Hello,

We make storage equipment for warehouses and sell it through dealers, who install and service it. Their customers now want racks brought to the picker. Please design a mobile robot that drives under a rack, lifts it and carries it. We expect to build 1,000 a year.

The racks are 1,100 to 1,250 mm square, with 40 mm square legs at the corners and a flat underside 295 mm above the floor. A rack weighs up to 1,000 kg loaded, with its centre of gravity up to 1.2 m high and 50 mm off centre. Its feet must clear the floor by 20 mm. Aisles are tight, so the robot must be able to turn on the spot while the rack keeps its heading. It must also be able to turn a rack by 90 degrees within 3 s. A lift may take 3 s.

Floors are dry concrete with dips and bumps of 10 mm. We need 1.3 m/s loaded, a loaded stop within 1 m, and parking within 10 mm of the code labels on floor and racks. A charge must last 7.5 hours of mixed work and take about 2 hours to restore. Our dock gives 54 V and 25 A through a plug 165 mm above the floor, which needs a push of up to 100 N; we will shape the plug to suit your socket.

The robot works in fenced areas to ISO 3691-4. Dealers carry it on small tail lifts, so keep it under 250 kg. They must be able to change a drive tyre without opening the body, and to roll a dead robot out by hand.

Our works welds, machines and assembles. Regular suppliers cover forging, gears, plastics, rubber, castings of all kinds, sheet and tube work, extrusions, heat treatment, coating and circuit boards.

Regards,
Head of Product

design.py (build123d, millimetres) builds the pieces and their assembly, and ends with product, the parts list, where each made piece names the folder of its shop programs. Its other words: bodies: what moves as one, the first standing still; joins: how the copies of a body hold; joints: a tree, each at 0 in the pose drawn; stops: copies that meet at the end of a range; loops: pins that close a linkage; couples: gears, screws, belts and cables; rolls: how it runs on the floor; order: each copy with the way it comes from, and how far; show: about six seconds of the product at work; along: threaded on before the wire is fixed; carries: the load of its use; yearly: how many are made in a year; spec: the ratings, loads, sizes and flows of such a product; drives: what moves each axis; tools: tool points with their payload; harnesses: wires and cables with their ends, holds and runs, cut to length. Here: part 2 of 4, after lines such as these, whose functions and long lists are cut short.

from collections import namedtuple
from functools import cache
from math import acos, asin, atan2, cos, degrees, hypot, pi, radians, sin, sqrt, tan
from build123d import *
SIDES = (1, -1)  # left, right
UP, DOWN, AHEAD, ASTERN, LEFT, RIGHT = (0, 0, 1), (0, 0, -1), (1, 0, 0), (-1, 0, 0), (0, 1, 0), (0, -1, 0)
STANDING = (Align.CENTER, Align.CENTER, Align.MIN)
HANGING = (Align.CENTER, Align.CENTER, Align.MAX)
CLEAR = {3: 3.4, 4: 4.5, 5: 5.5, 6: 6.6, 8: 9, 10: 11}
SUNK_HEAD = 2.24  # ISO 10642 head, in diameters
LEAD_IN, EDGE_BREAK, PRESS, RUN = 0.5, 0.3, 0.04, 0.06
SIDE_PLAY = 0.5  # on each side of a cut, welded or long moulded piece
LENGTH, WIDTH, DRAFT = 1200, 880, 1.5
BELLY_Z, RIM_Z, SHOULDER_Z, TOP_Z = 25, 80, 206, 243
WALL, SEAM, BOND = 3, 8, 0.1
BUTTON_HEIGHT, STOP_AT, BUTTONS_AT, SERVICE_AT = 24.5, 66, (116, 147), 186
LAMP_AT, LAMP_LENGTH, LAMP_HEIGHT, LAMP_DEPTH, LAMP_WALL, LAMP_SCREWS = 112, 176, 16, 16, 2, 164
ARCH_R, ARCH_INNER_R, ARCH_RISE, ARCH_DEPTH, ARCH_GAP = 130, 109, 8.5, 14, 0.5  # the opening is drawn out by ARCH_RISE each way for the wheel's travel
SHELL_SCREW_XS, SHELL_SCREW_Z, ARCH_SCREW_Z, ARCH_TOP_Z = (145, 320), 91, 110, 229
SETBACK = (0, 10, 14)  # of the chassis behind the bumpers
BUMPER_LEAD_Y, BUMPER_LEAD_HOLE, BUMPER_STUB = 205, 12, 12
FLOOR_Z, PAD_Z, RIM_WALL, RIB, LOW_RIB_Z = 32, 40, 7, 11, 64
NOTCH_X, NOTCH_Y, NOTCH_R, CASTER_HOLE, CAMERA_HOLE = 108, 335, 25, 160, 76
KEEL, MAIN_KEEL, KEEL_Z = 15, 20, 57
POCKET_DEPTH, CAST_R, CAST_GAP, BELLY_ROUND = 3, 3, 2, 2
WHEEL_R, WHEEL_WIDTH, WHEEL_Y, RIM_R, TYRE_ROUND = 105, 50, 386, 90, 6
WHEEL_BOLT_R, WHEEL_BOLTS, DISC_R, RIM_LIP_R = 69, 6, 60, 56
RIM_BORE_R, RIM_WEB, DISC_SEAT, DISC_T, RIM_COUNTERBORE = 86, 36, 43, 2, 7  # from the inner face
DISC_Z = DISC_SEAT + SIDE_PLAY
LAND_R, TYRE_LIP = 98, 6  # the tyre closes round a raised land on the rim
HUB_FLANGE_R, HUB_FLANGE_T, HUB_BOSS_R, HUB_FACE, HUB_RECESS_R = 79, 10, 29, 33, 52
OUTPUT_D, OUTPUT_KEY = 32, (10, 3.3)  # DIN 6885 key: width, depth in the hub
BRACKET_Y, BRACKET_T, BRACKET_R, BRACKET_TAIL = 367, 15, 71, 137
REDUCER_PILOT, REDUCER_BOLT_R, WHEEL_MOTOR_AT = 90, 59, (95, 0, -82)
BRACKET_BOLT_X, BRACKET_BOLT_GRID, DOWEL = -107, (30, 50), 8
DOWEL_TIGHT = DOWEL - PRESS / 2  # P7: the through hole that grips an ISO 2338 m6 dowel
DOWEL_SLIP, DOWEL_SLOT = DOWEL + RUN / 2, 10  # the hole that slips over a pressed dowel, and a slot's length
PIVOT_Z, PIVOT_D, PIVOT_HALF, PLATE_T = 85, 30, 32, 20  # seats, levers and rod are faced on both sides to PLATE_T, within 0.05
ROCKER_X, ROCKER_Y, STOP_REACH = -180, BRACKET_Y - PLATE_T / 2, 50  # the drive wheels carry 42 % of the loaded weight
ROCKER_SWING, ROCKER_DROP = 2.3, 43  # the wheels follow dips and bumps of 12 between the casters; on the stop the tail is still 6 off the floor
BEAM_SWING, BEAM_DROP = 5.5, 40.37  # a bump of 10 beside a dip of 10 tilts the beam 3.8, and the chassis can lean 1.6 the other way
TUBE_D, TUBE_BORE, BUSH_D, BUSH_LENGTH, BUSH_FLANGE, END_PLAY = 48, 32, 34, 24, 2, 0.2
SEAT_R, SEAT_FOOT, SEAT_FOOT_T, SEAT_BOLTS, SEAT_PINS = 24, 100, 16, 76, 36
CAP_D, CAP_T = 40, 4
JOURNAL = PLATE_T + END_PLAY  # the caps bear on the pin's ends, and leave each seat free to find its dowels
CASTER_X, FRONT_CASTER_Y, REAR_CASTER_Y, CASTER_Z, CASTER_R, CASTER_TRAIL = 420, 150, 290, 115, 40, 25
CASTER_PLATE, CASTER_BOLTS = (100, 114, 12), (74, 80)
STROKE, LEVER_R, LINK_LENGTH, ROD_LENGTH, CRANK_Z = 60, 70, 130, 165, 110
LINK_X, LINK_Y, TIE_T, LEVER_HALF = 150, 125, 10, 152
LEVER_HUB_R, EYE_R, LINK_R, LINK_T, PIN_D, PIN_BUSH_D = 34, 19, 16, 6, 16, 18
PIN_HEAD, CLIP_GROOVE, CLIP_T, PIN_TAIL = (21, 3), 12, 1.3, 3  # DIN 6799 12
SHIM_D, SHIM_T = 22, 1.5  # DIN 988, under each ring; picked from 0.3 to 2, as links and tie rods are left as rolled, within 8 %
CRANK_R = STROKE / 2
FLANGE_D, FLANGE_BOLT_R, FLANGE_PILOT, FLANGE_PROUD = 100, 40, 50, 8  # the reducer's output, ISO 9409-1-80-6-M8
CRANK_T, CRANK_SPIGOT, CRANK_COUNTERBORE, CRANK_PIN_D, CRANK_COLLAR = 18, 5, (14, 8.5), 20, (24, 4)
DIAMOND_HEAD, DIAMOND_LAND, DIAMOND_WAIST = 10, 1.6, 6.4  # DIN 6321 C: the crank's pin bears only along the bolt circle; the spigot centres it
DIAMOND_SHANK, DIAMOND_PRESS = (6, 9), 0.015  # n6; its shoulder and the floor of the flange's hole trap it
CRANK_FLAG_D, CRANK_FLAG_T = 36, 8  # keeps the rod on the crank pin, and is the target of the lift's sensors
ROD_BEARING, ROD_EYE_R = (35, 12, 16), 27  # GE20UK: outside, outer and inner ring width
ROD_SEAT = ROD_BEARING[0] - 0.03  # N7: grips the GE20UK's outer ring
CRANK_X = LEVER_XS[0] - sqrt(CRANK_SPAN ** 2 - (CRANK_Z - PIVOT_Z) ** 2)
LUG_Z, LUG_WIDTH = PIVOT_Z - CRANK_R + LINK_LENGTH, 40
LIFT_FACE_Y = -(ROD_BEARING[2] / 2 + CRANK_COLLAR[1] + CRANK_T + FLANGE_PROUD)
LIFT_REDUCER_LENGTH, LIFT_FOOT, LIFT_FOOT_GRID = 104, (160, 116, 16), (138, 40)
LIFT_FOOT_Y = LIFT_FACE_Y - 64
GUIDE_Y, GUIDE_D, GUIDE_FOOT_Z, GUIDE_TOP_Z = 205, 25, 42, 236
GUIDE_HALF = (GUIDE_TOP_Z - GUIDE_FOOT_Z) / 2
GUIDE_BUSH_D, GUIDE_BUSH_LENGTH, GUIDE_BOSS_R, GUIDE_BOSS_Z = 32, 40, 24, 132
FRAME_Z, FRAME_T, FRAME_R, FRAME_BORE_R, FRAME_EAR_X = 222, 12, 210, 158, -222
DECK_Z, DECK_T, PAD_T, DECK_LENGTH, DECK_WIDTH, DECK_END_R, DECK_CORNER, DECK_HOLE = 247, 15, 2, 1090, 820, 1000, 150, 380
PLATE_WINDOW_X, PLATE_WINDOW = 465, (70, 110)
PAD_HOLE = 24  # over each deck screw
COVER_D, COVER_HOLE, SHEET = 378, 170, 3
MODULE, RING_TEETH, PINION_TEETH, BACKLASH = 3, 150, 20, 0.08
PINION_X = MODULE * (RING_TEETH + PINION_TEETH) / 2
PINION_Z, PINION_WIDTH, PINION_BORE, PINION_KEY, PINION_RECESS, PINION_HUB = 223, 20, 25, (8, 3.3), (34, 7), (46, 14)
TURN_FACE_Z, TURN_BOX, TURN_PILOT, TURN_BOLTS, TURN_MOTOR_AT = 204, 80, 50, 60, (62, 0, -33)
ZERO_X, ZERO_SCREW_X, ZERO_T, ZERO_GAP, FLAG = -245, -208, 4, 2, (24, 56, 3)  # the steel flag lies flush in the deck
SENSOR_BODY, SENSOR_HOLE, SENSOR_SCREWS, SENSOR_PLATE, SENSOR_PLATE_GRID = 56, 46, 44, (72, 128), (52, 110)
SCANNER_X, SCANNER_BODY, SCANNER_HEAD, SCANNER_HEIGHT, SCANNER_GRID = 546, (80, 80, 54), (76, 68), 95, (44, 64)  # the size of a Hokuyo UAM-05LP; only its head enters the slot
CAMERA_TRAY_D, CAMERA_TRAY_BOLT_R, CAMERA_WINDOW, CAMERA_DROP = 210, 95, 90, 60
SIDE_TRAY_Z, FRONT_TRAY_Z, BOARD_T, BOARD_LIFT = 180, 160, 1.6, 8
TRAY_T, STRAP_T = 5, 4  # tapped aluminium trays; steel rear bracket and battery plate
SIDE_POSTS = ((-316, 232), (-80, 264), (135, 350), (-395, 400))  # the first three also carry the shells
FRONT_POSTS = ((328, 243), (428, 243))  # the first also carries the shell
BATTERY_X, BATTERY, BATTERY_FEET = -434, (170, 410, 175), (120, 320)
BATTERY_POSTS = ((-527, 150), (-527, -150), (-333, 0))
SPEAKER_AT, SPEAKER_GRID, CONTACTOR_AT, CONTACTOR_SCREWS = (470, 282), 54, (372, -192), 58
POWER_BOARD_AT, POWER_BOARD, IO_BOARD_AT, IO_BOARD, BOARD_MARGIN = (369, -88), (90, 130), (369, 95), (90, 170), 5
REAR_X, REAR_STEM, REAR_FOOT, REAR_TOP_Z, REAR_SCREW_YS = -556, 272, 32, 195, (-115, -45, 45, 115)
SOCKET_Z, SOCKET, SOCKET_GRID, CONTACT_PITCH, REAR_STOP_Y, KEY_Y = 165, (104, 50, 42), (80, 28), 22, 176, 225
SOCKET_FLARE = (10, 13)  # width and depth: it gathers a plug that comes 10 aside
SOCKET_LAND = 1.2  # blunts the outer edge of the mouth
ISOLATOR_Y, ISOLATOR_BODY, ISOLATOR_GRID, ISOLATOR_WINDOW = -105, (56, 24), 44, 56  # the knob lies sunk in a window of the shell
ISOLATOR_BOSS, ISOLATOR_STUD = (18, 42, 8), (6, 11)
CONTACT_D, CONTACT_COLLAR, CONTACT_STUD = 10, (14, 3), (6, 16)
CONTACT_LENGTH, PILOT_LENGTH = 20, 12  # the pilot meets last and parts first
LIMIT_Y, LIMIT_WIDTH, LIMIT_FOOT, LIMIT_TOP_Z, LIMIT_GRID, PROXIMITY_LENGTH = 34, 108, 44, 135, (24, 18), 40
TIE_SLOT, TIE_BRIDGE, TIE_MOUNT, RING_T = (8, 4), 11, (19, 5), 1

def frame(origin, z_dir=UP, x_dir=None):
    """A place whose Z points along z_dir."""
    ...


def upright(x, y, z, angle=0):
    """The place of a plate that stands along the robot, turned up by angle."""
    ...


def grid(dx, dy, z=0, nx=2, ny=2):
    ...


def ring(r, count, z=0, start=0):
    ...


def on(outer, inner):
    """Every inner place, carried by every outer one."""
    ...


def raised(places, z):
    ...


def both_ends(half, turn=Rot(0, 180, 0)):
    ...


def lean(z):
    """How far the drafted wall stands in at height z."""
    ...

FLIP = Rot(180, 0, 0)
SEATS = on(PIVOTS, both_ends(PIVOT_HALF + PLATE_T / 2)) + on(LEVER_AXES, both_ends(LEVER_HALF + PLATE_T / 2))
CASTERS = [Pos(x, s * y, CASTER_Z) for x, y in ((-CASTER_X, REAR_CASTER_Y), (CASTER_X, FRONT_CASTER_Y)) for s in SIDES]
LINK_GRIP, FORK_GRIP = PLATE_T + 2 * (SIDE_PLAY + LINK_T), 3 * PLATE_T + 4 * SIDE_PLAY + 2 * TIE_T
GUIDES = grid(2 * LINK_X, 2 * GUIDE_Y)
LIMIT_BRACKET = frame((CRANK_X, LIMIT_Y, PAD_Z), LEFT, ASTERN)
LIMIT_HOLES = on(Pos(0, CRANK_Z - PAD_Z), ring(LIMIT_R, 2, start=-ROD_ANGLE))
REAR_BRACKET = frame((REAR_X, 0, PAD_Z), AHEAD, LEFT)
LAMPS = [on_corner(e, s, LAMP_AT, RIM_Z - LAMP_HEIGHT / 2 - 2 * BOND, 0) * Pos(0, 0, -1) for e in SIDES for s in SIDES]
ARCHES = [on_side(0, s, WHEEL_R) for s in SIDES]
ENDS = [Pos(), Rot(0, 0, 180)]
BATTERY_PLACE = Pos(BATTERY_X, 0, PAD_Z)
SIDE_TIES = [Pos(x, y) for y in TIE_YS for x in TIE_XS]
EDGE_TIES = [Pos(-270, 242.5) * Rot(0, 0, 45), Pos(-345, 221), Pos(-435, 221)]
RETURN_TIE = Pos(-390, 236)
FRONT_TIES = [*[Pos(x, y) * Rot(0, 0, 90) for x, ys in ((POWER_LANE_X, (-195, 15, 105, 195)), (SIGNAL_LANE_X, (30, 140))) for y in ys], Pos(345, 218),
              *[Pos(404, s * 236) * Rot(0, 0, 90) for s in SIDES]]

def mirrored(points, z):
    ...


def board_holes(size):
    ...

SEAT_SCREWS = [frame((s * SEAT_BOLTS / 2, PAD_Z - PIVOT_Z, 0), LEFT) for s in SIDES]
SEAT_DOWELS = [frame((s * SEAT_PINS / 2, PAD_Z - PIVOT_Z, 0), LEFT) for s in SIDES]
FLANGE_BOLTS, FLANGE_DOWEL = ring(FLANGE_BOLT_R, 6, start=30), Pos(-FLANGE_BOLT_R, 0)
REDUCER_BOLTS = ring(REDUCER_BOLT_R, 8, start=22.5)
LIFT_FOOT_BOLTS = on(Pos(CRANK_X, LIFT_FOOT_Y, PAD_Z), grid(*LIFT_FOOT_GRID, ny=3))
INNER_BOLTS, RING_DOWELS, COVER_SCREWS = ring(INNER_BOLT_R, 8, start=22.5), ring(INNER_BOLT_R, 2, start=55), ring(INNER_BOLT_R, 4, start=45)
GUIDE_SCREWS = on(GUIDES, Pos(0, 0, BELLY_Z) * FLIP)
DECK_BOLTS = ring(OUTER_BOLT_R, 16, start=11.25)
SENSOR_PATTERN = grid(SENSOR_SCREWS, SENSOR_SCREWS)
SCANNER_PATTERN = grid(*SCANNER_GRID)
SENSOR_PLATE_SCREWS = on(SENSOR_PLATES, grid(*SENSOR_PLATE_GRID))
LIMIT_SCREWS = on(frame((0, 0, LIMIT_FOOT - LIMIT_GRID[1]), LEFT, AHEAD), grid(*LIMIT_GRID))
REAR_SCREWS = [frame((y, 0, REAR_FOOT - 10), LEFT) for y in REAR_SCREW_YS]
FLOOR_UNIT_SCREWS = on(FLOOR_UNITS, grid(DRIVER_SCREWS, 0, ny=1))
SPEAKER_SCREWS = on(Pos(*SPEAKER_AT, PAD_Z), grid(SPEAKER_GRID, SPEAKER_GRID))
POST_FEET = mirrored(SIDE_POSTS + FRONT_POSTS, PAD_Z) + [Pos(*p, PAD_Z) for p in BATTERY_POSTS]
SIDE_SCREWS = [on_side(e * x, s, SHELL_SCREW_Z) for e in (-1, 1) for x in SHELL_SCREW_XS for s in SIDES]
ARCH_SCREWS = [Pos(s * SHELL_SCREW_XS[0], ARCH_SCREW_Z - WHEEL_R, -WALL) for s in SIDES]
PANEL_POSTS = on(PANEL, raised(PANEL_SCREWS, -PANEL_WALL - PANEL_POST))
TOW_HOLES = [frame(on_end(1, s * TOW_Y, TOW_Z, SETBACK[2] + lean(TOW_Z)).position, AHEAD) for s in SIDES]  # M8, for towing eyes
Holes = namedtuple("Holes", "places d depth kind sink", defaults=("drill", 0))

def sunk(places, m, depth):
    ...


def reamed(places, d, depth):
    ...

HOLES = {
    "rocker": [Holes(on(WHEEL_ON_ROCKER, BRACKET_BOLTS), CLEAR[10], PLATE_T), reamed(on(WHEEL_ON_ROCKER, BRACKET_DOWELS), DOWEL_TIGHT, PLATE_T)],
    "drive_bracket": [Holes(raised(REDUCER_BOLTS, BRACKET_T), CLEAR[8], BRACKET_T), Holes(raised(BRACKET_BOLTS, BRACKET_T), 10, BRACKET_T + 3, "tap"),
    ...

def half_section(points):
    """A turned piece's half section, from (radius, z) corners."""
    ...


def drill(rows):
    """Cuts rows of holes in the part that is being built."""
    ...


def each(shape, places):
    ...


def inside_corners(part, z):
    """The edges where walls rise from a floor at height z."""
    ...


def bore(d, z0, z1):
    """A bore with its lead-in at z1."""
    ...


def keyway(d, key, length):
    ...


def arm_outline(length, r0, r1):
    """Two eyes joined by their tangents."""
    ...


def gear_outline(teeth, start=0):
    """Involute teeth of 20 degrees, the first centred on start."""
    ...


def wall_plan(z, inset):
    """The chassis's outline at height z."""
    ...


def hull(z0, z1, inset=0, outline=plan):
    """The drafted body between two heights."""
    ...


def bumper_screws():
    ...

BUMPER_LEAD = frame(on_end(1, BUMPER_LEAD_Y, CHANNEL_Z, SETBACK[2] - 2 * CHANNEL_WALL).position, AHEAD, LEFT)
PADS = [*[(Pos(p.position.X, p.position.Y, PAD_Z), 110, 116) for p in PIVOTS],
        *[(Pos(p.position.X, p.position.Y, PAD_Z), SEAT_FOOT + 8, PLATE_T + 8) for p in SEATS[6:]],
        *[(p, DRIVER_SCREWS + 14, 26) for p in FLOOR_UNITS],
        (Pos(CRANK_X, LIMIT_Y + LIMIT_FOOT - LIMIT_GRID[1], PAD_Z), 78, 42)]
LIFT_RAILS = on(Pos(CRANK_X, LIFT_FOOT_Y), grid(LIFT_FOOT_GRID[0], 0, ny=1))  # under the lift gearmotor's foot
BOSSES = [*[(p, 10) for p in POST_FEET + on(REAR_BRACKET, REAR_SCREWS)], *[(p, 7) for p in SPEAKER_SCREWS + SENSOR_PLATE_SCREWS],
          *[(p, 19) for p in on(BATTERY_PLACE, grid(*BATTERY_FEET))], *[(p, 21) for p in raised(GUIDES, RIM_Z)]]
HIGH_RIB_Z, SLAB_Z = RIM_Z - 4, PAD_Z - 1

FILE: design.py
PAIRED_RIBS = [((-LINK_X, GUIDE_Y), (292, GUIDE_Y), HIGH_RIB_Z, KEEL), ((ROCKER_X + 60, GUIDE_Y), (ROCKER_X + 60, 328), HIGH_RIB_Z, KEEL),
               ((ROCKER_X, GUIDE_Y), (ROCKER_X, 297), LOW_RIB_Z - 2, KEEL), ((ROCKER_X - 60, 193), (ROCKER_X - 60, 338), LOW_RIB_Z, KEEL), ((-340, 170), (-190, GUIDE_Y), LOW_RIB_Z + 2, KEEL), ((50, 52), (290, 60), KEEL_Z, KEEL),
               ((290, 60), (380, 60), HIGH_RIB_Z, RIB), ((484, 25), (578, 25), LOW_RIB_Z, RIB), ((-26, 55), (-26, GUIDE_Y), LOW_RIB_Z, RIB)]
RIBS = [*[((a[0], s * a[1]), (b[0], s * b[1]), top, width) for a, b, top, width in PAIRED_RIBS for s in SIDES],
        *[((x, -GUIDE_Y), (x, GUIDE_Y), z, RIB) for x, z in ((50, LOW_RIB_Z), (290, HIGH_RIB_Z))],
        ((-50, -44), (-50, 44), KEEL_Z, RIB), ((-186, -33), (-186, GUIDE_Y), HIGH_RIB_Z, RIB),
        ((-317, -20), (-172, -34), KEEL_Z, MAIN_KEEL), ((-172, -35), (50, -58), KEEL_Z, MAIN_KEEL), ((-186, 32), (50, 54), KEEL_Z, KEEL), ((-342, 23), (-150, 23), KEEL_Z, KEEL),
        ((-345, -80), (-168, -80), SLAB_Z, 250), ((-170, -34), (-50, -34), SLAB_Z, 138), ((-140, -GUIDE_Y), (-140, -153), SLAB_Z, 56)]
# Feeding strips: from, to, sides. They tie the pads of lever seats, drivers and battery to a riser while the casting freezes.
FEED_WIDTH = 24
FEED_STRIPS = [((158, 195), (180, 163), SIDES), ((-144, 195), (-122, 163), (1,)), ((305, 270), (305, 392), SIDES), ((-490, 160), (-335, 160), SIDES)]
RIBS += [((a[0], s * a[1]), (b[0], s * b[1]), SLAB_Z, FEED_WIDTH) for a, b, sides in FEED_STRIPS for s in sides]
# Haunch that blends each rear guide boss into its ribs. Stations: x, y, width
HAUNCH_WIDTH, HAUNCH_TIP, RAMP_X, RAMP_SLOPE = 36, 8, -193, 20
HAUNCH = [(-270, 186, HAUNCH_TIP), (-LINK_X - 40, GUIDE_Y, HAUNCH_WIDTH), (-LINK_X + 40, GUIDE_Y, HAUNCH_WIDTH), (-55, GUIDE_Y - 3, HAUNCH_TIP)]


def wall_lugs():
    """Faces of the lugs that shells, arches and switch panel are screwed to, each with its height."""
    lugs = [(p * Pos(0, 0, -WALL), SHELL_SCREW_Z + 10) for p in SIDE_SCREWS if abs(p.position.X) > SHELL_SCREW_XS[0] + 1]
    lugs += [(p * Pos(0, 0, -2 * WALL), ARCH_SCREW_Z + 9) for p in SIDE_SCREWS if abs(p.position.X) < SHELL_SCREW_XS[0] + 1]
    return lugs + [(p, RIM_Z + BUTTON_HEIGHT + 9) for p in PANEL_POSTS]


def chassis_holes():
    through, faces = PAD_Z - BELLY_Z, [p for p, _ in wall_lugs()]
    floor = [Holes(on(SEATS, SEAT_SCREWS) + LIFT_FOOT_BOLTS, 10, through + 3, "tap"),
             Holes(POST_FEET + on(REAR_BRACKET, REAR_SCREWS) + on(LIMIT_BRACKET, LIMIT_SCREWS), 5, through + 2, "tap"),
             reamed(on(SEATS, SEAT_DOWELS), DOWEL_TIGHT, through),
             Holes(on(BATTERY_PLACE, grid(*BATTERY_FEET)), 16, through, sink=18),
             Holes(on(Pos(*SPEAKER_AT, FLOOR_Z), [Pos(), *ring(18, 8)]), 10, FLOOR_Z - BELLY_Z)]
    # A piloted countersink takes the burr off where these come out on the underside.
    exits = [Holes([Pos(p.position.X, p.position.Y, BELLY_Z) * FLIP for p in row.places], round(0.8 * row.d), 3, sink=row.d + 2 * LEAD_IN) for row in floor]
    return [*floor, *exits, sunk(GUIDE_SCREWS, 8, GUIDE_FOOT_Z - BELLY_Z),
            Holes(FLOOR_UNIT_SCREWS + SPEAKER_SCREWS + SENSOR_PLATE_SCREWS, 4, 9, "tap"),
            Holes(faces[:8], 5, 15, "tap"), Holes(faces[8:] + on(ARCHES, raised(ARCH_SCREWS, -WALL)), 4, 15, "tap"),
            Holes(on(ENDS, bumper_screws()), 3, 10, "tap"), Holes(on(ENDS, BUMPER_LEAD), BUMPER_LEAD_HOLE, 14), Holes(TOW_HOLES, 8, 16, "tap")]


def chassis_casting(stock=0):
    """The ribbed tub, with stock on every face that is milled."""
    slope = tan(radians(DRAFT))
    with BuildPart() as notch:
        with BuildSketch(Plane.XZ):
            with Locations((0, BELLY_Z)):
                Trapezoid(2 * NOTCH_X, 20, 90 + DRAFT, align=(Align.CENTER, Align.MIN))
        extrude(amount=-WIDTH)
        split(bisect_by=Plane((0, NOTCH_Y, BELLY_Z), z_dir=(0, 1, slope)))
        fillet(notch.faces().sort_by(Axis.Y)[0].edges().sort_by(SortBy.LENGTH)[:2], NOTCH_R)
        with BuildSketch(Plane.XZ.offset(-NOTCH_Y - 2 * NOTCH_R)):
            with Locations((0, WHEEL_R)):
                Circle(ARCH_R + CAST_GAP)
        extrude(amount=-WIDTH)
    with BuildPart() as room:
        loft([wall_plan(z, RIM_WALL - lean(z)) for z in (FLOOR_Z, RIM_Z + 10)], ruled=True)
        fillet(room.edges().group_by(Axis.Z)[0], CAST_R)
    with BuildPart() as tub:
        add(hull(BELLY_Z, RIM_Z + stock, outline=wall_plan))
        add(room.part, mode=Mode.SUBTRACT)
        stands = [(Pos((a[0] + b[0]) / 2, (a[1] + b[1]) / 2) * Rot(0, 0, degrees(atan2(b[1] - a[1], b[0] - a[0]))), hypot(b[0] - a[0], b[1] - a[1]) + 6, width, top)
                  for a, b, top, width in RIBS]
        stands += [(Pos(p.position.X, p.position.Y), length, width, PAD_Z + stock) for p, length, width in PADS]
        stands += [(p, LIFT_FOOT[0] + 12 - LIFT_FOOT_GRID[0], LIFT_FOOT[1] + 12, PAD_Z + POCKET_DEPTH) for p in LIFT_RAILS]
        for face, top in wall_lugs():
            out, at = Plane(face).z_dir, face.position
            stands.append((Pos(at.X, at.Y) * Rot(0, 0, degrees(atan2(out.Y, out.X))) * Pos((at.Z - FLOOR_Z) * slope - 7.5, 0), 15, 20, top))
        add([place * drafted_block(length, width, top) for place, length, width, top in stands])
        add([Pos(p.position.X, p.position.Y) * drafted_boss(r - stock * slope, p.position.Z + stock) for p, r in BOSSES])
        add([haunch(side) for side in SIDES])
        add(each(notch.part, ENDS), mode=Mode.SUBTRACT)
        with Locations(raised(CASTERS, BELLY_Z - CASTER_Z)):
            Cone(CASTER_HOLE / 2, CASTER_HOLE / 2 + 0.3, FLOOR_Z - BELLY_Z, align=STANDING, mode=Mode.SUBTRACT)
        fillet(tub.faces().sort_by(Axis.Z)[0].edges(), BELLY_ROUND)
    return tub.part


def rooted(foot, top, run_out=0.02):
    """A drafted shape that rises from the floor with a fillet."""
    with BuildPart() as stand:
        extrude(foot, top - FLOOR_Z + run_out, taper=DRAFT)
        with Locations((0, 0, FLOOR_Z)):
            Box(LENGTH, WIDTH, 1, align=HANGING)
        fillet(stand.faces().filter_by(Plane.XY).sort_by(Axis.Z)[1].inner_wires()[0].edges(), CAST_R)
        split(bisect_by=Plane.XY.offset(FLOOR_Z + run_out))
    return Pos(0, 0, -run_out) * stand.part


@cache
def drafted_block(length, width, top):
    with BuildSketch(Plane.XY.offset(FLOOR_Z)) as foot:
        RectangleRounded(length, width, 4)
    return rooted(foot.sketch, top)


@cache
def drafted_boss(top_r, top):
    with BuildSketch(Plane.XY.offset(FLOOR_Z)) as foot:
        Circle(top_r + (top - FLOOR_Z) * tan(radians(DRAFT)))
    return rooted(foot.sketch, top)


def haunch(side):
    with BuildSketch(Plane.XY.offset(FLOOR_Z)) as foot:
        Polygon(*[(x, side * y - width / 2) for x, y, width in HAUNCH], *[(x, side * y + width / 2) for x, y, width in reversed(HAUNCH)], align=None)
        fillet(foot.vertices(), CAST_R)
    with BuildPart() as stand:
        add(rooted(foot.sketch, HIGH_RIB_Z))
        split(bisect_by=Plane(Pos(RAMP_X, 0, HIGH_RIB_Z) * Rot(0, -RAMP_SLOPE, 0)), keep=Keep.BOTTOM)
    return stand.part


def chassis_pockets():
    """Floors of the lift gearmotor's pocket and of the four lamp notches."""
    with BuildSketch(Plane.XY.offset(PAD_Z)) as foot:
        with Locations((CRANK_X, LIFT_FOOT_Y)):
            RectangleRounded(LIFT_FOOT[0] + 0.4, LIFT_FOOT[1] + 0.4, 11)
    with BuildSketch(*[Plane(p * Pos(0, -LAMP_HEIGHT / 2 - BOND, -SETBACK[1] - 3) * Rot(-90, 0, 0)) for p in LAMPS]) as notches:
        RectangleRounded(LAMP_LENGTH + 2 * SIDE_PLAY, 32, 10.5)
    return foot.sketch.faces() + notches.sketch.faces()


def make_chassis():
    with BuildPart() as chassis:
        add(chassis_casting())
        extrude(chassis_pockets(), 20, dir=UP, mode=Mode.SUBTRACT)
        add(each(bore(GUIDE_D + RUN / 2, GUIDE_FOOT_Z, RIM_Z), GUIDES), mode=Mode.SUBTRACT)
        Hole(CAMERA_HOLE / 2)
        drill(chassis_holes())
    return chassis.part


# ---------------------------------------------------------------- suspension
def make_bearing_seat():
    drop = PIVOT_Z - PAD_Z
    with BuildPart() as seat:
        with BuildSketch() as outline:
            Circle(SEAT_R)
            with Locations((0, -drop)):
                Rectangle(2 * SEAT_R, drop, align=(Align.CENTER, Align.MIN))
                Rectangle(SEAT_FOOT, SEAT_FOOT_T, align=(Align.CENTER, Align.MIN))
            fillet([v for v in outline.vertices() if abs(abs(v.X) - SEAT_R) < 0.1 and v.Y < -1], 4)
        extrude(amount=PLATE_T / 2, both=True)
        add(bore(PIVOT_D + RUN / 2, -PLATE_T / 2, PLATE_T / 2), mode=Mode.SUBTRACT)
        drill(HOLES["bearing_seat"])
    return seat.part


def make_rocker():
    nose, tail, plate = -ROCKER_X - BRACKET_R - 5, -CASTER_X - ROCKER_X, CASTER_Z - PIVOT_Z
    with BuildPart() as rocker:
        with BuildSketch() as outline:
            Polygon((-STOP_REACH, -ROCKER_DROP), (STOP_REACH, -ROCKER_DROP), (nose, -20), (nose, 60), (nose - 64, 60), (-20, 38), (tail + 100, 38), (tail + 55, plate + 22),
                    (tail - 40, plate + 22), (tail - 40, plate - 8), (tail + 60, plate - 12), align=None)
            fillet([v for v in outline.vertices() if v.Y > 1 - ROCKER_DROP], 10)
        extrude(amount=PLATE_T / 2, both=True)
        Hole(TUBE_D / 2 + END_PLAY)
        drill(HOLES["rocker"])
    return rocker.part


def make_caster_beam():
    edge, top = FRONT_CASTER_Y - CASTER_PLATE[1] / 2, CASTER_Z + CASTER_PLATE[2] - PIVOT_Z
    half = [(STOP_REACH, -BEAM_DROP), (64, 12), (edge, 22), (edge, top), (FRONT_CASTER_Y + 10, top), (FRONT_CASTER_Y + 10, top + 10), (edge, top + 18), (30, top)]
    with BuildPart() as beam:
        with BuildSketch() as outline:
            Polygon(*half, *[(-x, y) for x, y in reversed(half)], align=None)
            fillet([v for v in outline.vertices() if round(abs(v.X)) in (30, 64) or v.Y > top + 15], 15)
        extrude(amount=PLATE_T / 2, both=True)
        Hole(TUBE_D / 2 + END_PLAY)
    return beam.part


def make_caster_plate():
    with BuildPart() as plate:
        with BuildSketch():
            RectangleRounded(*CASTER_PLATE[:2], 10)
        extrude(amount=CASTER_PLATE[2])
        drill(HOLES["caster_plate"])
    return plate.part


def tube_half(half):
    return half - SIDE_PLAY - BUSH_FLANGE


def bushed_tube(half):
    with BuildPart() as tube:
        Cylinder(TUBE_D / 2, 2 * tube_half(half))
        chamfer(tube.edges().filter_by(GeomType.CIRCLE), LEAD_IN)
        Hole(TUBE_BORE / 2)
        add(each(bore(BUSH_D, -BUSH_LENGTH - 1, 0), both_ends(tube_half(half))), mode=Mode.SUBTRACT)
    return tube.part


def make_pivot_boss():
    return bushed_tube(PIVOT_HALF)


def make_lever_tube():
    return bushed_tube(LEVER_HALF)


def shaft_holes(half):
    return Holes(both_ends(half), 8, 16, "tap")


def capped_shaft(d, half):
    with BuildPart() as shaft:
        Cylinder(d / 2, 2 * half)
        chamfer(shaft.edges().filter_by(GeomType.CIRCLE), 2 * LEAD_IN)
        drill([shaft_holes(half)])
    return shaft.part


def make_pivot_pin():
    return capped_shaft(PIVOT_D, PIVOT_HALF + JOURNAL)


def make_lever_shaft():
    return capped_shaft(PIVOT_D, LEVER_HALF + JOURNAL)


def washer(d, hole, thickness):
    with BuildPart() as disc:
        Cylinder(d / 2, thickness, align=STANDING)
        if hole:
            Hole(hole / 2)
    return disc.part


def make_end_cap():
    return washer(CAP_D, CLEAR[8], CAP_T)


# ---------------------------------------------------------------- drive wheels
def make_drive_bracket():
    with BuildPart() as bracket:
        with BuildSketch() as outline:
            Circle(BRACKET_R)
            Rectangle(BRACKET_TAIL, BRACKET_BOLT_GRID[1] + 30, align=(Align.MAX, Align.CENTER))
            fillet([v for v in outline.vertices() if v.X < 0], 10)
        extrude(amount=BRACKET_T)
        add(bore(REDUCER_PILOT, BRACKET_T, 0), mode=Mode.SUBTRACT)
        drill(HOLES["drive_bracket"])
    return bracket.part


HUB_BACK = [(OUTPUT_D / 2, LEAD_IN), (OUTPUT_D / 2 + LEAD_IN, 0), (HUB_BOSS_R, 0), (HUB_BOSS_R, RIM_WEB - HUB_FLANGE_T - 4),
            (HUB_BOSS_R + 4, RIM_WEB - HUB_FLANGE_T), (HUB_FLANGE_R, RIM_WEB - HUB_FLANGE_T)]
HUB_PILOT = [(HUB_FLANGE_R, RIM_WEB), (DISC_R - RUN / 2, RIM_WEB), (DISC_R - RUN / 2, DISC_SEAT - LEAD_IN), (DISC_R - RUN / 2 - LEAD_IN, DISC_SEAT)]
HUB_RECESS = [(HUB_RECESS_R, DISC_SEAT), (HUB_RECESS_R, HUB_FACE), (OUTPUT_D / 2, HUB_FACE)]
RIM_INSIDE = [(RIM_BORE_R, 0), (RIM_BORE_R, RIM_WEB), (DISC_R + 1, RIM_WEB), (DISC_R, RIM_WEB + 1), (DISC_R, DISC_Z + DISC_T), (RIM_LIP_R, DISC_Z + DISC_T)]
RIM_MOUTH = [(RIM_LIP_R, WHEEL_WIDTH - 3), (RIM_LIP_R + 3, WHEEL_WIDTH)]
RIM_SHOULDER = [(RIM_R, 0), (RIM_R, TYRE_LIP), (LAND_R, TYRE_LIP)]


def make_wheel_hub():
    with BuildPart() as hub:
        revolve(half_section(HUB_BACK + HUB_PILOT + HUB_RECESS), Axis.Z)
        add(keyway(OUTPUT_D, OUTPUT_KEY, HUB_FACE), mode=Mode.SUBTRACT)
        drill(HOLES["wheel_hub"])
    return hub.part


def make_wheel_rim():
    with BuildPart() as rim:
        revolve(half_section(RIM_INSIDE + RIM_MOUTH + [(r, WHEEL_WIDTH - z) for r, z in RIM_SHOULDER] + RIM_SHOULDER[::-1]), Axis.Z)
        with Locations(ring(WHEEL_BOLT_R, WHEEL_BOLTS, WHEEL_WIDTH)):
            CounterBoreHole(CLEAR[6] / 2, CLEAR[10] / 2, RIM_COUNTERBORE)
    return rim.part


def make_tyre():
    with BuildPart() as tyre:
        Cylinder(WHEEL_R, WHEEL_WIDTH, align=STANDING)
        fillet(tyre.edges().filter_by(GeomType.CIRCLE), TYRE_ROUND)
        Hole(RIM_R)
        with Locations((0, 0, TYRE_LIP)):
            Cylinder(LAND_R, WHEEL_WIDTH - 2 * TYRE_LIP, align=STANDING, mode=Mode.SUBTRACT)
    return tyre.part


def make_hub_disc():
    return washer(2 * DISC_R - 1, 0, DISC_T)


# ---------------------------------------------------------------- lift
def make_lever():
    with BuildPart() as lever:
        extrude(arm_outline(LEVER_R, LEVER_HUB_R, EYE_R), PLATE_T / 2, both=True)
        Hole(TUBE_D / 2 + END_PLAY)
        drill(HOLES["lever"])
    return lever.part


def flat_link(length, thickness, holes):
    with BuildPart() as link:
        extrude(arm_outline(length, LINK_R, LINK_R), thickness / 2, both=True)
        drill(holes)
    return link.part


def make_lift_link():
    return flat_link(LINK_LENGTH, LINK_T, HOLES["lift_link"])


def make_tie_rod():
    return flat_link(2 * LINK_X, TIE_T, HOLES["tie_rod"])


def headed_pin(grip):
    with BuildPart() as pin:
        Cylinder((PIN_D - RUN / 2) / 2, grip + CLIP_T + PIN_TAIL, align=HANGING)
        Cylinder(PIN_HEAD[0] / 2, PIN_HEAD[1], align=STANDING)
        chamfer(pin.edges().sort_by(Axis.Z)[0], 2 * LEAD_IN)
        add(Pos(0, 0, -grip - CLIP_T - 0.05) * washer(PIN_D, CLIP_GROOVE, CLIP_T + 0.05), mode=Mode.SUBTRACT)
    return pin.part


def make_link_pin():
    return headed_pin(LINK_GRIP + SHIM_T)


def make_rod_pin():
    return headed_pin(FORK_GRIP + SHIM_T)


def make_rod():
    with BuildPart() as rod:
        extrude(arm_outline(ROD_LENGTH, ROD_EYE_R, EYE_R), PLATE_T / 2, both=True)
        Hole(ROD_BEARING[0] / 2 - 2)
        add(bore(ROD_SEAT, -ROD_BEARING[1] / 2, PLATE_T / 2), mode=Mode.SUBTRACT)
        drill(HOLES["rod"])
    return rod.part


CRANK_HEIGHT = CRANK_T + CRANK_COLLAR[1] + ROD_BEARING[2]
CRANK_PIN_HOLE = Holes([Pos(CRANK_R, 0, CRANK_HEIGHT)], 8, 14, "tap")


def make_crank():
    with BuildPart() as crank:
        Cylinder(FLANGE_D / 2, CRANK_T, align=STANDING)
        Cylinder((FLANGE_PILOT - RUN / 2) / 2, CRANK_SPIGOT, align=HANGING)
        with Locations((CRANK_R, 0, CRANK_T)):
            Cylinder(CRANK_COLLAR[0] / 2, CRANK_COLLAR[1], align=STANDING)
            Cylinder(CRANK_PIN_D / 2, CRANK_HEIGHT - CRANK_T, align=STANDING)
        chamfer([crank.edges().sort_by(Axis.Z)[k] for k in (0, -1)], LEAD_IN)
        with Locations(raised(FLANGE_BOLTS, CRANK_T)):
            Cylinder(CRANK_COUNTERBORE[0] / 2, CRANK_COUNTERBORE[1], align=HANGING, mode=Mode.SUBTRACT)
            Hole(CLEAR[8] / 2)
        drill([CRANK_PIN_HOLE, *HOLES["crank"]])
    return crank.part


def make_crank_flag():
    with BuildPart() as flag:
        Cylinder(CRANK_COLLAR[0] / 2, CRANK_COLLAR[1], align=STANDING)
        with Locations((0, 0, CRANK_FLAG_T)):
            Cylinder(CRANK_FLAG_D / 2, CRANK_FLAG_T - CRANK_COLLAR[1], align=HANGING)
        drill(HOLES["crank_flag"])
    return flag.part


def make_guide_post():
    """Screwed down from below; the upper thread takes a puller."""
    return capped_shaft(GUIDE_D, GUIDE_HALF)


def frame_casting(stock=0):
    """The lift frame, drafted downward from its top, with stock on every face that is milled."""
    slope, under = tan(radians(DRAFT)), FRAME_Z - FRAME_T
    grow, corner = stock * slope, GUIDE_BOSS_R + 3
    plates = [(0, 2 * (LINK_X + corner), 2 * (GUIDE_Y + corner), corner), (PINION_X - 20, TURN_BOX + 54, TURN_BOX + 14, 12), (FRAME_EAR_X + 25, 50, 50, 8)]
    with BuildPart() as casting:
        for x, length, width, r in plates:
            with BuildSketch(Plane(Pos(x, 0, FRAME_Z + stock) * FLIP)):
                RectangleRounded(length + 2 * grow, width + 2 * grow, r + grow)
            extrude(amount=FRAME_T + stock, taper=DRAFT)
        with Locations((0, 0, under)):
            Cone(FRAME_R - FRAME_T * slope, FRAME_R + grow, FRAME_T + stock, align=STANDING)
            Cone(FRAME_BORE_R + FRAME_T * slope, FRAME_BORE_R - grow, FRAME_T + stock, align=STANDING, mode=Mode.SUBTRACT)
        with Locations(raised(GUIDES, under)):
            Cone(GUIDE_BOSS_R - (under - GUIDE_BOSS_Z + stock) * slope, GUIDE_BOSS_R, under - GUIDE_BOSS_Z + stock, align=HANGING)
        with BuildSketch(Plane(Pos(PINION_X, 0, under) * FLIP)):
            RectangleRounded(TURN_BOX + 4, TURN_BOX + 4, 8)
        extrude(amount=under - TURN_FACE_Z + stock, taper=DRAFT)
        with BuildSketch(Plane(Pos(0, 0, under) * FLIP)):
            with GridLocations(2 * LINK_X, 2 * LINK_Y, 2, 2):
                RectangleRounded(LUG_WIDTH, PLATE_T + 7, 2)
        extrude(amount=under - LUG_Z + EYE_R, taper=DRAFT)
    return casting.part


CHEEK_Z = LUG_Z + LINK_R + 3
GATE_FACE_X = FRAME_EAR_X + 2  # the ear's end is milled off with the gate


def dowel_slot():
    """The slot for the slewing ring's second dowel; it points at the first."""
    with BuildSketch(Plane.XY.offset(FRAME_Z)) as slot:
        with Locations(RING_DOWELS[1]):
            SlotOverall(DOWEL_SLOT, DOWEL_SLIP)
    return slot.sketch


def make_lift_frame():
    with BuildPart() as lift:
        add(frame_casting())
        split(bisect_by=Plane.YZ.offset(GATE_FACE_X))
        with Locations(on(grid(2 * LINK_X, 2 * LINK_Y, CHEEK_Z), grid(0, PLATE_T + 6, nx=1))):
            Box(LUG_WIDTH + 2, 6, 50, align=HANGING, mode=Mode.SUBTRACT)
        add(each(bore(GUIDE_BUSH_D, GUIDE_BOSS_Z + GUIDE_BUSH_LENGTH, GUIDE_BOSS_Z), GUIDES), mode=Mode.SUBTRACT)
        with Locations(raised(GUIDES, FRAME_Z)):
            Hole(GUIDE_D / 2 + 1.5)
        add(Pos(PINION_X, 0) * bore(TURN_PILOT, FRAME_Z, TURN_FACE_Z), mode=Mode.SUBTRACT)
        extrude(dowel_slot(), FRAME_T, dir=DOWN, mode=Mode.SUBTRACT)
        chamfer(lift.edges(Select.LAST).group_by(Axis.Z)[-1], LEAD_IN)
        drill(HOLES["lift_frame"])
    return lift.part


def angle_bracket(width, height, foot, t):
    """Bent sheet: the upright lies on Z = 0, the foot on Y = 0."""
    with BuildPart() as bracket:
        with BuildSketch(Plane.YZ) as section:
            Polygon((0, 0), (height, 0), (height, t), (t, t), (t, foot), (0, foot), align=None)
            fillet(section.vertices().sort_by_distance((t, t))[0], t)
            fillet(section.vertices().sort_by_distance((0, 0))[0], 2 * t)
        extrude(amount=width / 2, both=True)
    return bracket.part


HOLES["limit_bracket"] = [Holes(on(LIMIT_SCREWS, FLIP), CLEAR[5], SHEET)]
HOLES["rear_bracket"] += [Holes(on(REAR_SCREWS, FLIP), CLEAR[5], STRAP_T)]


def make_limit_bracket():
    with BuildPart() as bracket:
        add(angle_bracket(LIMIT_WIDTH, LIMIT_TOP_Z - PAD_Z, LIMIT_FOOT, SHEET))
        fillet(bracket.edges().filter_by(Axis.Z).group_by(Axis.Y)[-1], 6)
        with Locations(LIMIT_HOLES):
            Hole(6.25)
        drill(HOLES["limit_bracket"])
    return bracket.part

# ---------------------------------------------------------------- turntable
def make_pinion():
    hub_d, hub = PINION_HUB
    with BuildPart() as pinion:
        with BuildSketch() as teeth:
            add(gear_outline(PINION_TEETH))
            fillet([v for v in teeth.vertices() if hypot(v.X, v.Y) < MODULE * (PINION_TEETH / 2 - 1.2)], 0.55 * MODULE)
        extrude(amount=PINION_WIDTH, dir=UP)
        Cylinder(hub_d / 2, hub, align=HANGING)
        add([bore(PINION_BORE, PINION_WIDTH, -hub), Pos(0, 0, -hub) * keyway(PINION_BORE, PINION_KEY, hub + PINION_WIDTH)], mode=Mode.SUBTRACT)
        with Locations((0, 0, PINION_WIDTH)):
            Hole(PINION_RECESS[0] / 2, PINION_RECESS[1])
    return pinion.part


def deck_outline():
    with BuildSketch() as outline:
        Rectangle(LENGTH, DECK_WIDTH)
        for end in SIDES:
            with Locations((end * (DECK_LENGTH / 2 - DECK_END_R), 0)):
                Circle(DECK_END_R, mode=Mode.INTERSECT)
        fillet([v for v in outline.vertices() if abs(v.Y) > DECK_WIDTH / 2 - 1], DECK_CORNER)
        Circle(DECK_HOLE / 2, mode=Mode.SUBTRACT)
    return outline.sketch


def flag_pocket():
    with BuildSketch() as pocket:
        with Locations((ZERO_X, 0)):
            RectangleRounded(FLAG[0] + 2 * SIDE_PLAY, FLAG[1] + 2 * SIDE_PLAY, 5.5)
    return pocket.sketch


def make_deck():
    with BuildPart() as deck:
        extrude(deck_outline(), DECK_T, dir=UP)
        extrude(flag_pocket(), FLAG[2], dir=UP, mode=Mode.SUBTRACT)
        drill(HOLES["deck"])
    return deck.part


def make_grip_pad():
    with BuildPart() as pad:
        with BuildSketch():
            add(deck_outline())
            with Locations((PLATE_WINDOW_X, 0)):
                RectangleRounded(*PLATE_WINDOW, 4, mode=Mode.SUBTRACT)
            with Locations(DECK_BOLTS):
                Circle(PAD_HOLE / 2, mode=Mode.SUBTRACT)
        extrude(amount=PAD_T, dir=UP)
    return pad.part


def make_camera_cover():
    with BuildPart() as cover:
        add(washer(COVER_D, COVER_HOLE, SHEET))
        chamfer(cover.edges().group_by(Axis.Z)[-1], LEAD_IN)
        drill(HOLES["camera_cover"])
    return cover.part


def make_camera_tray():
    with BuildPart() as tray:
        add(washer(CAMERA_TRAY_D, CAMERA_WINDOW, TRAY_T))
        drill(HOLES["camera_tray"])
    return tray.part


def make_zero_bracket():
    with BuildPart() as bracket:
        with BuildSketch():
            with Locations(((ZERO_X + ZERO_SCREW_X) / 2 - 2, 0)):
                RectangleRounded(ZERO_SCREW_X - ZERO_X + 26, 44, 6)
            with Locations((ZERO_X, 0)):
                Circle(6.25, mode=Mode.SUBTRACT)
        extrude(amount=ZERO_T)
        drill(HOLES["zero_bracket"])
    return bracket.part


def make_zero_flag():
    with BuildPart() as flag:
        with BuildSketch():
            RectangleRounded(*FLAG[:2], 5)
        extrude(amount=FLAG[2])
        drill(HOLES["zero_flag"])
    return flag.part


# ---------------------------------------------------------------- trays, socket and boards
def pierced_plate(size, thickness, places, d):
    with BuildPart() as plate:
        with BuildSketch():
            RectangleRounded(*size, 2)
            with Locations(places):
                Circle(d / 2, mode=Mode.SUBTRACT)
        extrude(amount=thickness)
    return plate.part


def make_sensor_plate():
    with BuildPart() as plate:
        add(pierced_plate(SENSOR_PLATE, SHEET, grid(*SENSOR_PLATE_GRID), CLEAR[4]))
        Hole(SENSOR_HOLE / 2)
        with Locations(SENSOR_PATTERN):
            Hole(CLEAR[3] / 2)
    return plate.part


def make_scanner_plate():
    with BuildPart() as plate:
        add(pierced_plate((SCANNER_BODY[0], SENSOR_PLATE[1]), SHEET, grid(*SENSOR_PLATE_GRID), CLEAR[4]))
        with Locations(SCANNER_PATTERN):
            Hole(CLEAR[5] / 2)
    return plate.part


def tie_slots(places):
    """A pair of slots at each place; the cable runs along X over the bridge between them."""
    with BuildSketch() as slots:
        with Locations(on(places, grid(0, TIE_BRIDGE, nx=1))):
            SlotOverall(*TIE_SLOT)
    return slots.sketch


SIDE_TRAY_OUTLINE = [(-452, 218), (-290, 218), (-256, 252), (150, 252), (150, 364), (100, 364), (80, 343), (-90, 343), (-120, 412), (-405, 412), (-452, 374)]
FRONT_TRAY_HALF = [(462, 165), (438, 252), (321, 252)]


def make_side_tray():
    with BuildPart() as tray:
        with BuildSketch() as outline:
            Polygon(*SIDE_TRAY_OUTLINE, align=None)
            fillet(outline.vertices(), 8)
            with Locations((-180, 303)):
                RectangleRounded(120, 78, 14, mode=Mode.SUBTRACT)
            with Locations(*SIDE_POSTS):
                Circle(CLEAR[5] / 2, mode=Mode.SUBTRACT)
            add(tie_slots([*SIDE_TIES, *EDGE_TIES, RETURN_TIE]), mode=Mode.SUBTRACT)
        extrude(amount=TRAY_T / 2, both=True)
        drill(HOLES["side_tray"])
    return tray.part


def make_front_tray():
    with BuildPart() as tray:
        with BuildSketch() as outline:
            Polygon(*FRONT_TRAY_HALF, *[(x, -y) for x, y in reversed(FRONT_TRAY_HALF)], align=None)
            fillet(outline.vertices(), 6)
            add(tie_slots(FRONT_TIES), mode=Mode.SUBTRACT)
            with Locations(mirrored(FRONT_POSTS, 0)):
                Circle(CLEAR[5] / 2, mode=Mode.SUBTRACT)
        extrude(amount=TRAY_T)
        drill(HOLES["front_tray"])
    return tray.part


def make_battery_plate():
    (back, reach), _, (front, _) = BATTERY_POSTS
    half = [(front + 10, 20), (back + 36, 20), (back + 36, reach + 12), (back - 10, reach + 12)]
    with BuildPart() as plate:
        with BuildSketch() as outline:
            Polygon(*half, *[(x, -y) for x, y in reversed(half)], align=None)
            fillet(outline.vertices(), 8)
            with Locations(*BATTERY_POSTS):
                Circle(CLEAR[5] / 2, mode=Mode.SUBTRACT)
        extrude(amount=STRAP_T)
    return plate.part


def make_rear_bracket():
    with BuildPart() as bracket:
        add(angle_bracket(REAR_STEM, REAR_TOP_Z - PAD_Z, REAR_FOOT, STRAP_T))
        fillet(bracket.edges().filter_by(Axis.Z).group_by(Axis.Y)[-1], 6)
        with BuildSketch():
            with Locations((0, SOCKET_Z - PAD_Z)):
                RectangleRounded(3 * CONTACT_PITCH, 36, 6)
            with Locations((ISOLATOR_Y, SOCKET_Z - PAD_Z)):
                RectangleRounded(ISOLATOR_BOSS[0] + 2, ISOLATOR_BOSS[1] + 2, 6)
        extrude(amount=STRAP_T, mode=Mode.SUBTRACT)
        drill(HOLES["rear_bracket"])
    return bracket.part


def socket_outline(grow):
    with BuildSketch() as outline:
        RectangleRounded(SOCKET[0] + 2 * grow, SOCKET[1] + 2 * grow, 7 + grow)
    return outline.sketch


def socket_form(inset=0):
    """The drafted socket with its flared mouth, or with inset the room inside it."""
    throat, draft = SOCKET[2] - SOCKET_FLARE[1], 1
    mouth = draft + SOCKET_FLARE[0]
    land = [] if inset else [(SOCKET[2] - SOCKET_LAND, mouth - 0.1)]
    with BuildPart() as form:
        loft([Pos(0, 0, z) * socket_outline(grow - inset) for z, grow in ((inset, 0), (throat, draft), *land, (SOCKET[2], mouth))], ruled=True)
        fillet(form.edges().group_by(Axis.Z)[0], 1.5 * WALL - inset)
        fillet(inside_corners(form.part, throat), WALL + inset)
    return form.part


def make_charge_socket():
    with BuildPart() as socket:
        add(socket_form())
        add(socket_form(WALL), mode=Mode.SUBTRACT)
        with Locations(grid(*SOCKET_GRID)):
            Hole(CLEAR[4] / 2)
        with Locations(grid(CONTACT_PITCH, 0, nx=3, ny=1)):
            Hole(CONTACT_STUD[0] / 2 + 0.15)
    return socket.part


def contact_pin(length):
    with BuildPart() as contact:
        Cylinder(CONTACT_D / 2, CONTACT_COLLAR[1] + length, align=STANDING)
        Cylinder(CONTACT_COLLAR[0] / 2, CONTACT_COLLAR[1], align=STANDING)
        Cylinder(CONTACT_STUD[0] / 2, CONTACT_STUD[1], align=HANGING)
        chamfer(contact.edges().sort_by(Axis.Z)[-1], 4 * LEAD_IN)
        chamfer(contact.edges().sort_by(Axis.Z)[0], LEAD_IN)
    return contact.part


def make_charge_contact():
    return contact_pin(CONTACT_LENGTH)


def make_pilot_contact():
    return contact_pin(PILOT_LENGTH)


LAMP_BOARD = (LAMP_LENGTH - 2, LAMP_HEIGHT - 1)


def make_lamp_board():
    return pierced_plate(LAMP_BOARD, BOARD_T, grid(LAMP_SCREWS, 0, ny=1), 3.2)


def make_power_board():
    return pierced_plate(POWER_BOARD, BOARD_T, board_holes(POWER_BOARD), 3.2)


def make_io_board():
    return pierced_plate(IO_BOARD, BOARD_T, board_holes(IO_BOARD), 3.2)


# ---------------------------------------------------------------- standard parts
def make_screw(kind, m, length):
    """ISO4762, ISO7380, ISO10642 or TAPPING, with its socket."""
    r, tip = m / 2, (0.5, 0.5)
    if kind == "ISO4762":
        head = {3: 2.75, 4: 3.5, 5: 4.25, 6: 5, 8: 6.5, 10: 8}[m]
        top = [(r, 0), (head, 0), (head, 0.9 * m), (head - 0.1 * m, m), (0, m)]
    elif kind == "ISO10642":
        top = [(r, r - SUNK_HEAD * r), (SUNK_HEAD * r, 0), (0, 0)]
    elif kind == "TAPPING":
        top, tip = [(r, 0), (0.95 * m, 0), (0.95 * m, 0.48 * m), (0.62 * m, 0.83 * m), (0, 0.83 * m)], (0.4 * m, 0.8 * m)
    else:
        top = [(r, 0), (0.95 * m, 0), (0.95 * m, 0.1 * m), (0.75 * m, 0.36 * m), (0.42 * m, 0.55 * m), (0, 0.55 * m)]
    with BuildPart() as screw:
        revolve(half_section([(0, -length), (r - tip[0], -length), (r, tip[1] - length), *top]), Axis.Z)
        with BuildSketch(Plane.XY.offset(top[-1][1])):
            RegularPolygon((0.4 if kind == "ISO4762" else 0.3) * m, 6, major_radius=False)
        extrude(amount=-0.4 * m, mode=Mode.SUBTRACT)
    return screw.part


def make_nut(m, flats, height):
    with BuildPart() as nut:
        with BuildSketch():
            RegularPolygon(flats / 2, 6, major_radius=False)
            Circle(m / 2, mode=Mode.SUBTRACT)
        extrude(amount=height)
    return nut.part


SPACERS = {3: (5.5, 5, 6), 4: (7, 6, 12), 5: (10, 12, 14)}  # across flats, stud, thread depth


def make_spacer(m, length):
    flats, stud, depth = SPACERS[m]
    with BuildPart() as spacer:
        add(make_nut(m, flats, length))
        with Locations((0, 0, -stud)):
            Cylinder(m / 2, stud + length - depth, align=STANDING)
    return spacer.part


def make_dowel():
    with BuildPart() as dowel:
        Cylinder(DOWEL / 2, 3 * DOWEL, align=STANDING)
        chamfer(dowel.edges().filter_by(GeomType.CIRCLE), 0.8)
    return dowel.part


def make_diamond_pin():
    """The shank stands on Z = 0; the head below it is relieved to two lands along Y."""
    r = (DOWEL - RUN / 2) / 2
    tip = sqrt(r ** 2 - DIAMOND_LAND ** 2 / 4) / (1 - DIAMOND_LAND / DIAMOND_WAIST)
    with BuildPart() as pin:
        Cylinder(r, DIAMOND_HEAD, align=HANGING)
        chamfer(pin.edges().sort_by(Axis.Z)[0], 0.8)
        with BuildSketch():
            Polygon((DIAMOND_WAIST / 2, 0), (0, tip), (-DIAMOND_WAIST / 2, 0), (0, -tip), align=None)
        extrude(amount=DIAMOND_HEAD, dir=DOWN, mode=Mode.INTERSECT)
        Cylinder((DIAMOND_SHANK[0] + DIAMOND_PRESS) / 2, DIAMOND_SHANK[1], align=STANDING)
        chamfer(pin.edges().sort_by(Axis.Z)[-1], 0.8)
    return pin.part


def make_clip():
    with BuildPart() as clip:
        add(washer(23, CLIP_GROOVE, CLIP_T))
        Box(20, 10.3, CLIP_T, align=(Align.MIN, Align.CENTER, Align.MIN), mode=Mode.SUBTRACT)
    return clip.part


def make_tie_mount():
    size, height = TIE_MOUNT
    with BuildPart() as mount:
        Box(size, size, 1.5, align=STANDING)
        Box(size / 2, size / 3, height, align=STANDING)
        with Locations((0, 0, 1.5)):
            Box(4.5, size, 2, align=STANDING, mode=Mode.SUBTRACT)
    return mount.part


def make_flanged_bush():
    with BuildPart() as bush:
        Cylinder((BUSH_D + PRESS) / 2, BUSH_LENGTH, align=HANGING)
        Cylinder(BUSH_D / 2 + 4, BUSH_FLANGE, align=STANDING)
        Hole((PIVOT_D + RUN) / 2)
    return bush.part


def make_rod_ball():
    with BuildPart() as ball:
        Sphere(14.5)
        Box(40, 40, ROD_BEARING[2], mode=Mode.INTERSECT)
        Hole(CRANK_PIN_D / 2)
    return ball.part


def make_rod_race():
    with BuildPart() as race:
        Cylinder(ROD_BEARING[0] / 2, ROD_BEARING[1])
        Sphere(14.5 + RUN / 2, mode=Mode.SUBTRACT)
    return race.part


# ---------------------------------------------------------------- bought units
Servo = namedtuple("Servo", "flange stator brake encoder shaft bolt_circle")
SERVO_750, SERVO_400 = Servo(80, 92, 32, 26, 19, 90), Servo(60, 78, 30, 26, 14, 70)
GLAND, SPINDLE_D = 12, 44


def servo_block(size, z0, z1):
    with BuildPart() as block:
        with Locations((0, 0, z0)):
            Box(size, size, z1 - z0, align=STANDING)
        chamfer(block.edges().filter_by(Axis.Z), size / 5)
    return block.part


def servo_glands(servo):
    """Middles of the power gland and the encoder gland."""
    return [Pos((servo.flange + GLAND) / 2, 0, -z) for z in (servo.stator - 14, servo.stator + servo.brake + servo.encoder / 2)]


def make_stator(servo):
    with BuildPart() as stator:
        add(servo_block(servo.flange, -servo.stator, 0))
        with BuildSketch():
            RectangleRounded(servo.flange, servo.flange, 5)
        extrude(amount=-8)
        with Locations(ring(servo.bolt_circle / 2, 4, -8, 45)):
            Cylinder(4.25, 5, align=HANGING)
        with Locations(servo_glands(servo)[0]):
            Box(GLAND, 18, 18)
        with Locations((0, 0, -12)):
            Cylinder(0.27 * servo.flange + 0.5, servo.stator - 24, align=HANGING, mode=Mode.SUBTRACT)
        Hole((servo.shaft + RUN) / 2)
    return stator.part


def make_brake(servo):
    with BuildPart() as brake:
        add(servo_block(servo.flange, -servo.stator - servo.brake, -servo.stator))
        Hole(servo.shaft / 2 + 0.5, LENGTH)
    return brake.part


def make_encoder(servo, leads=1):
    with BuildPart() as encoder:
        add(servo_block(servo.flange, -servo.stator - servo.brake - servo.encoder, -servo.stator - servo.brake))
        chamfer(encoder.edges().group_by(Axis.Z)[0], 3)
        with Locations(on(ENDS[:leads], servo_glands(servo)[1])):
            Box(GLAND, 18, 14)
    return encoder.part


def make_rotor(servo, reach):
    """Rotor and shaft; the shaft runs on by reach to the reducer's gearing."""
    with BuildPart() as rotor:
        with Locations((0, 0, reach - 1)):
            Cylinder(servo.shaft / 2, reach + servo.stator + servo.brake - 2, align=HANGING)
        with Locations((0, 0, -12 - END_PLAY)):
            Cylinder(0.27 * servo.flange, servo.stator - 24 - 2 * END_PLAY, align=HANGING)
    return rotor.part


def spindle(inside, shoulder, gap=0):
    """A reducer's output inside its case, with the planet carrier."""
    with BuildPart() as shaft:
        with Locations((0, 0, -inside - gap)):
            Cylinder(SPINDLE_D / 2 + gap, inside + shoulder + gap, align=STANDING)
        with Locations((0, 0, -14)):
            Cylinder(SPINDLE_D / 2 + 10 + gap, 12 + 2 * gap)
    return shaft.part


Output = namedtuple("Output", "inside shoulder d length key key_length")
WHEEL_OUTPUT = Output(100, WHEEL_Y - BRACKET_Y, OUTPUT_D, HUB_FACE - LEAD_IN, OUTPUT_KEY, 30)
TURN_OUTPUT = Output(58, PINION_Z - PINION_HUB[1] - TURN_FACE_Z, PINION_BORE, PINION_HUB[1] + PINION_WIDTH - PINION_RECESS[1] - LEAD_IN, PINION_KEY, 25)
LIFT_CARRIER, FLANGE_THREAD = 70, 14


def make_output(out):
    with BuildPart() as shaft:
        add(spindle(out.inside, out.shoulder))
        Cylinder(out.d / 2 - 0.01, out.shoulder + out.length, align=STANDING)
        chamfer(shaft.edges().sort_by(Axis.Z)[-1], LEAD_IN)
        add(Pos(0, 0, out.shoulder + LEAD_IN) * keyway(out.d, (out.key[0] - 0.02, out.key[1] - 0.3), out.key_length))
        with Locations((0, 0, out.shoulder + out.length)):
            Hole(4, 19)
        with Locations((0, 0, -out.inside)):
            Hole(SERVO_750.shaft / 2 + 0.5, 10)
    return shaft.part


def flanged_carrier(gap=0):
    """The lift reducer's planet carrier, with the output flange and the race of its crossed rollers."""
    with BuildPart() as carrier:
        add(spindle(LIFT_CARRIER, 0, gap))
        with Locations((0, 0, FLANGE_PROUD)):
            Cylinder(FLANGE_D / 2 + gap, FLANGE_PROUD + 22 + gap, align=HANGING)
        with Locations((0, 0, -12)):
            Cylinder(FLANGE_D / 2 + 3 + gap, 10 + 2 * gap)
    return carrier.part


def make_lift_output():
    with BuildPart() as flange:
        add(flanged_carrier())
        add(bore(FLANGE_PILOT, FLANGE_PROUD - CRANK_SPIGOT - 1, FLANGE_PROUD), mode=Mode.SUBTRACT)
        with Locations(raised(FLANGE_BOLTS, FLANGE_PROUD)):
            Hole(4, FLANGE_THREAD)
        with Locations(raised(FLANGE_DOWEL, FLANGE_PROUD)):
            Hole(DOWEL / 2, DIAMOND_HEAD + 0.3)
        with Locations((0, 0, -LIFT_CARRIER)):
            Hole(SERVO_750.shaft / 2 + 0.5, 10)
    return flange.part


def make_wheel_reducer():
    with BuildPart() as case:
        Cylinder((REDUCER_PILOT - RUN) / 2, 12, align=STANDING)
        Cylinder(BRACKET_R - 3, 18, align=HANGING)
        Cylinder(52, 40, align=HANGING)
        with Locations((0, 0, WHEEL_MOTOR_AT[2])):
            Box(90, 90, 90)
        with Locations(frame(WHEEL_MOTOR_AT, ASTERN, UP)):
            Cylinder(36, WHEEL_MOTOR_AT[0], align=STANDING)
            Box(SERVO_750.flange, SERVO_750.flange, 26, align=STANDING)
            Cylinder(SERVO_750.shaft / 2 + 0.5, WHEEL_MOTOR_AT[0], align=STANDING, mode=Mode.SUBTRACT)
        add(spindle(WHEEL_OUTPUT.inside, 20, RUN / 2), mode=Mode.SUBTRACT)
        with Locations(REDUCER_BOLTS):
            Hole(4, 18)
    return case.part


def make_lift_reducer():
    foot = frame((0, PAD_Z - CRANK_Z, LIFT_FOOT_Y - LIFT_FACE_Y), LEFT, AHEAD)
    with BuildPart() as case:
        Cylinder(60, LIFT_REDUCER_LENGTH - 28, align=HANGING)
        chamfer(case.edges().filter_by(GeomType.CIRCLE), 4)
        Box(SERVO_750.flange, SERVO_750.flange, LIFT_REDUCER_LENGTH, align=HANGING)
        with BuildSketch(Plane(foot)):
            RectangleRounded(*LIFT_FOOT[:2], 12)
            with Locations(grid(*LIFT_FOOT_GRID, ny=3)):
                Circle(CLEAR[10] / 2, mode=Mode.SUBTRACT)
        extrude(amount=LIFT_FOOT[2])
        with Locations(foot * Pos(0, -20)):
            Box(96, 64, 40, align=STANDING)
        add(flanged_carrier(RUN / 2), mode=Mode.SUBTRACT)
        Hole(SERVO_750.shaft / 2 + 0.5)
    return case.part


def make_turn_gearbox():
    with BuildPart() as case:
        with BuildSketch():
            RectangleRounded(TURN_BOX, TURN_BOX, 8)
        extrude(amount=2 * TURN_MOTOR_AT[2])
        Cylinder((TURN_PILOT - RUN) / 2, TURN_OUTPUT.shoulder - 1, align=STANDING)
        with Locations(frame(TURN_MOTOR_AT, ASTERN, UP)):
            Box(SERVO_400.flange, SERVO_400.flange, 30, align=STANDING)
            Cylinder(SERVO_400.shaft / 2 + 0.5, TURN_MOTOR_AT[0], align=STANDING, mode=Mode.SUBTRACT)
        add(spindle(TURN_OUTPUT.inside, 20, RUN / 2), mode=Mode.SUBTRACT)
        with Locations(grid(TURN_BOLTS, TURN_BOLTS)):
            Hole(3, 14)
    return case.part


RACE = [(0, -5), (24, -5), (24, -10), (30, -10), (30, -16), (0, -16)]


def make_caster_top():
    with BuildPart() as top:
        add(Pos(0, 0, -5) * pierced_plate((94, 100), 5, grid(*CASTER_BOLTS), CLEAR[8]))
        revolve(half_section(RACE), Axis.Z)
    return top.part


def make_caster_fork():
    axle, gap = (-CASTER_TRAIL, CASTER_R - CASTER_Z), RUN / 2
    with BuildPart() as fork:
        with Locations((0, 0, -5 - gap)):
            Cylinder(38, 19, align=HANGING)
        with BuildSketch(Plane.XZ.offset(27), Plane.XZ.offset(-31)):
            Polygon((-22, -18), (22, -18), (axle[0] + 11, axle[1] - 6.9), (axle[0] - 12.6, axle[1] + 3.2), align=None)
            with Locations(axle):
                Circle(13.2)
        extrude(amount=4, dir=RIGHT)
        with Locations(upright(axle[0], 0, axle[1])):
            Cylinder(7.5, 68)
        revolve(half_section([(0, -5), (24 + gap, -5), (24 + gap, gap - 10), (30 + gap, gap - 10), (30 + gap, -16 - gap), (0, -16 - gap)]), Axis.Z, mode=Mode.SUBTRACT)
    return fork.part


def make_caster_wheel():
    with BuildPart() as twin:
        with Locations((0, 0, 14), (0, 0, -14)):
            Cylinder(CASTER_R, 24)
        fillet(twin.edges().filter_by(GeomType.CIRCLE), 5)
        Cylinder(14, 54 - 2 * END_PLAY)
        Hole(7.5 + RUN / 2)
    return twin.part
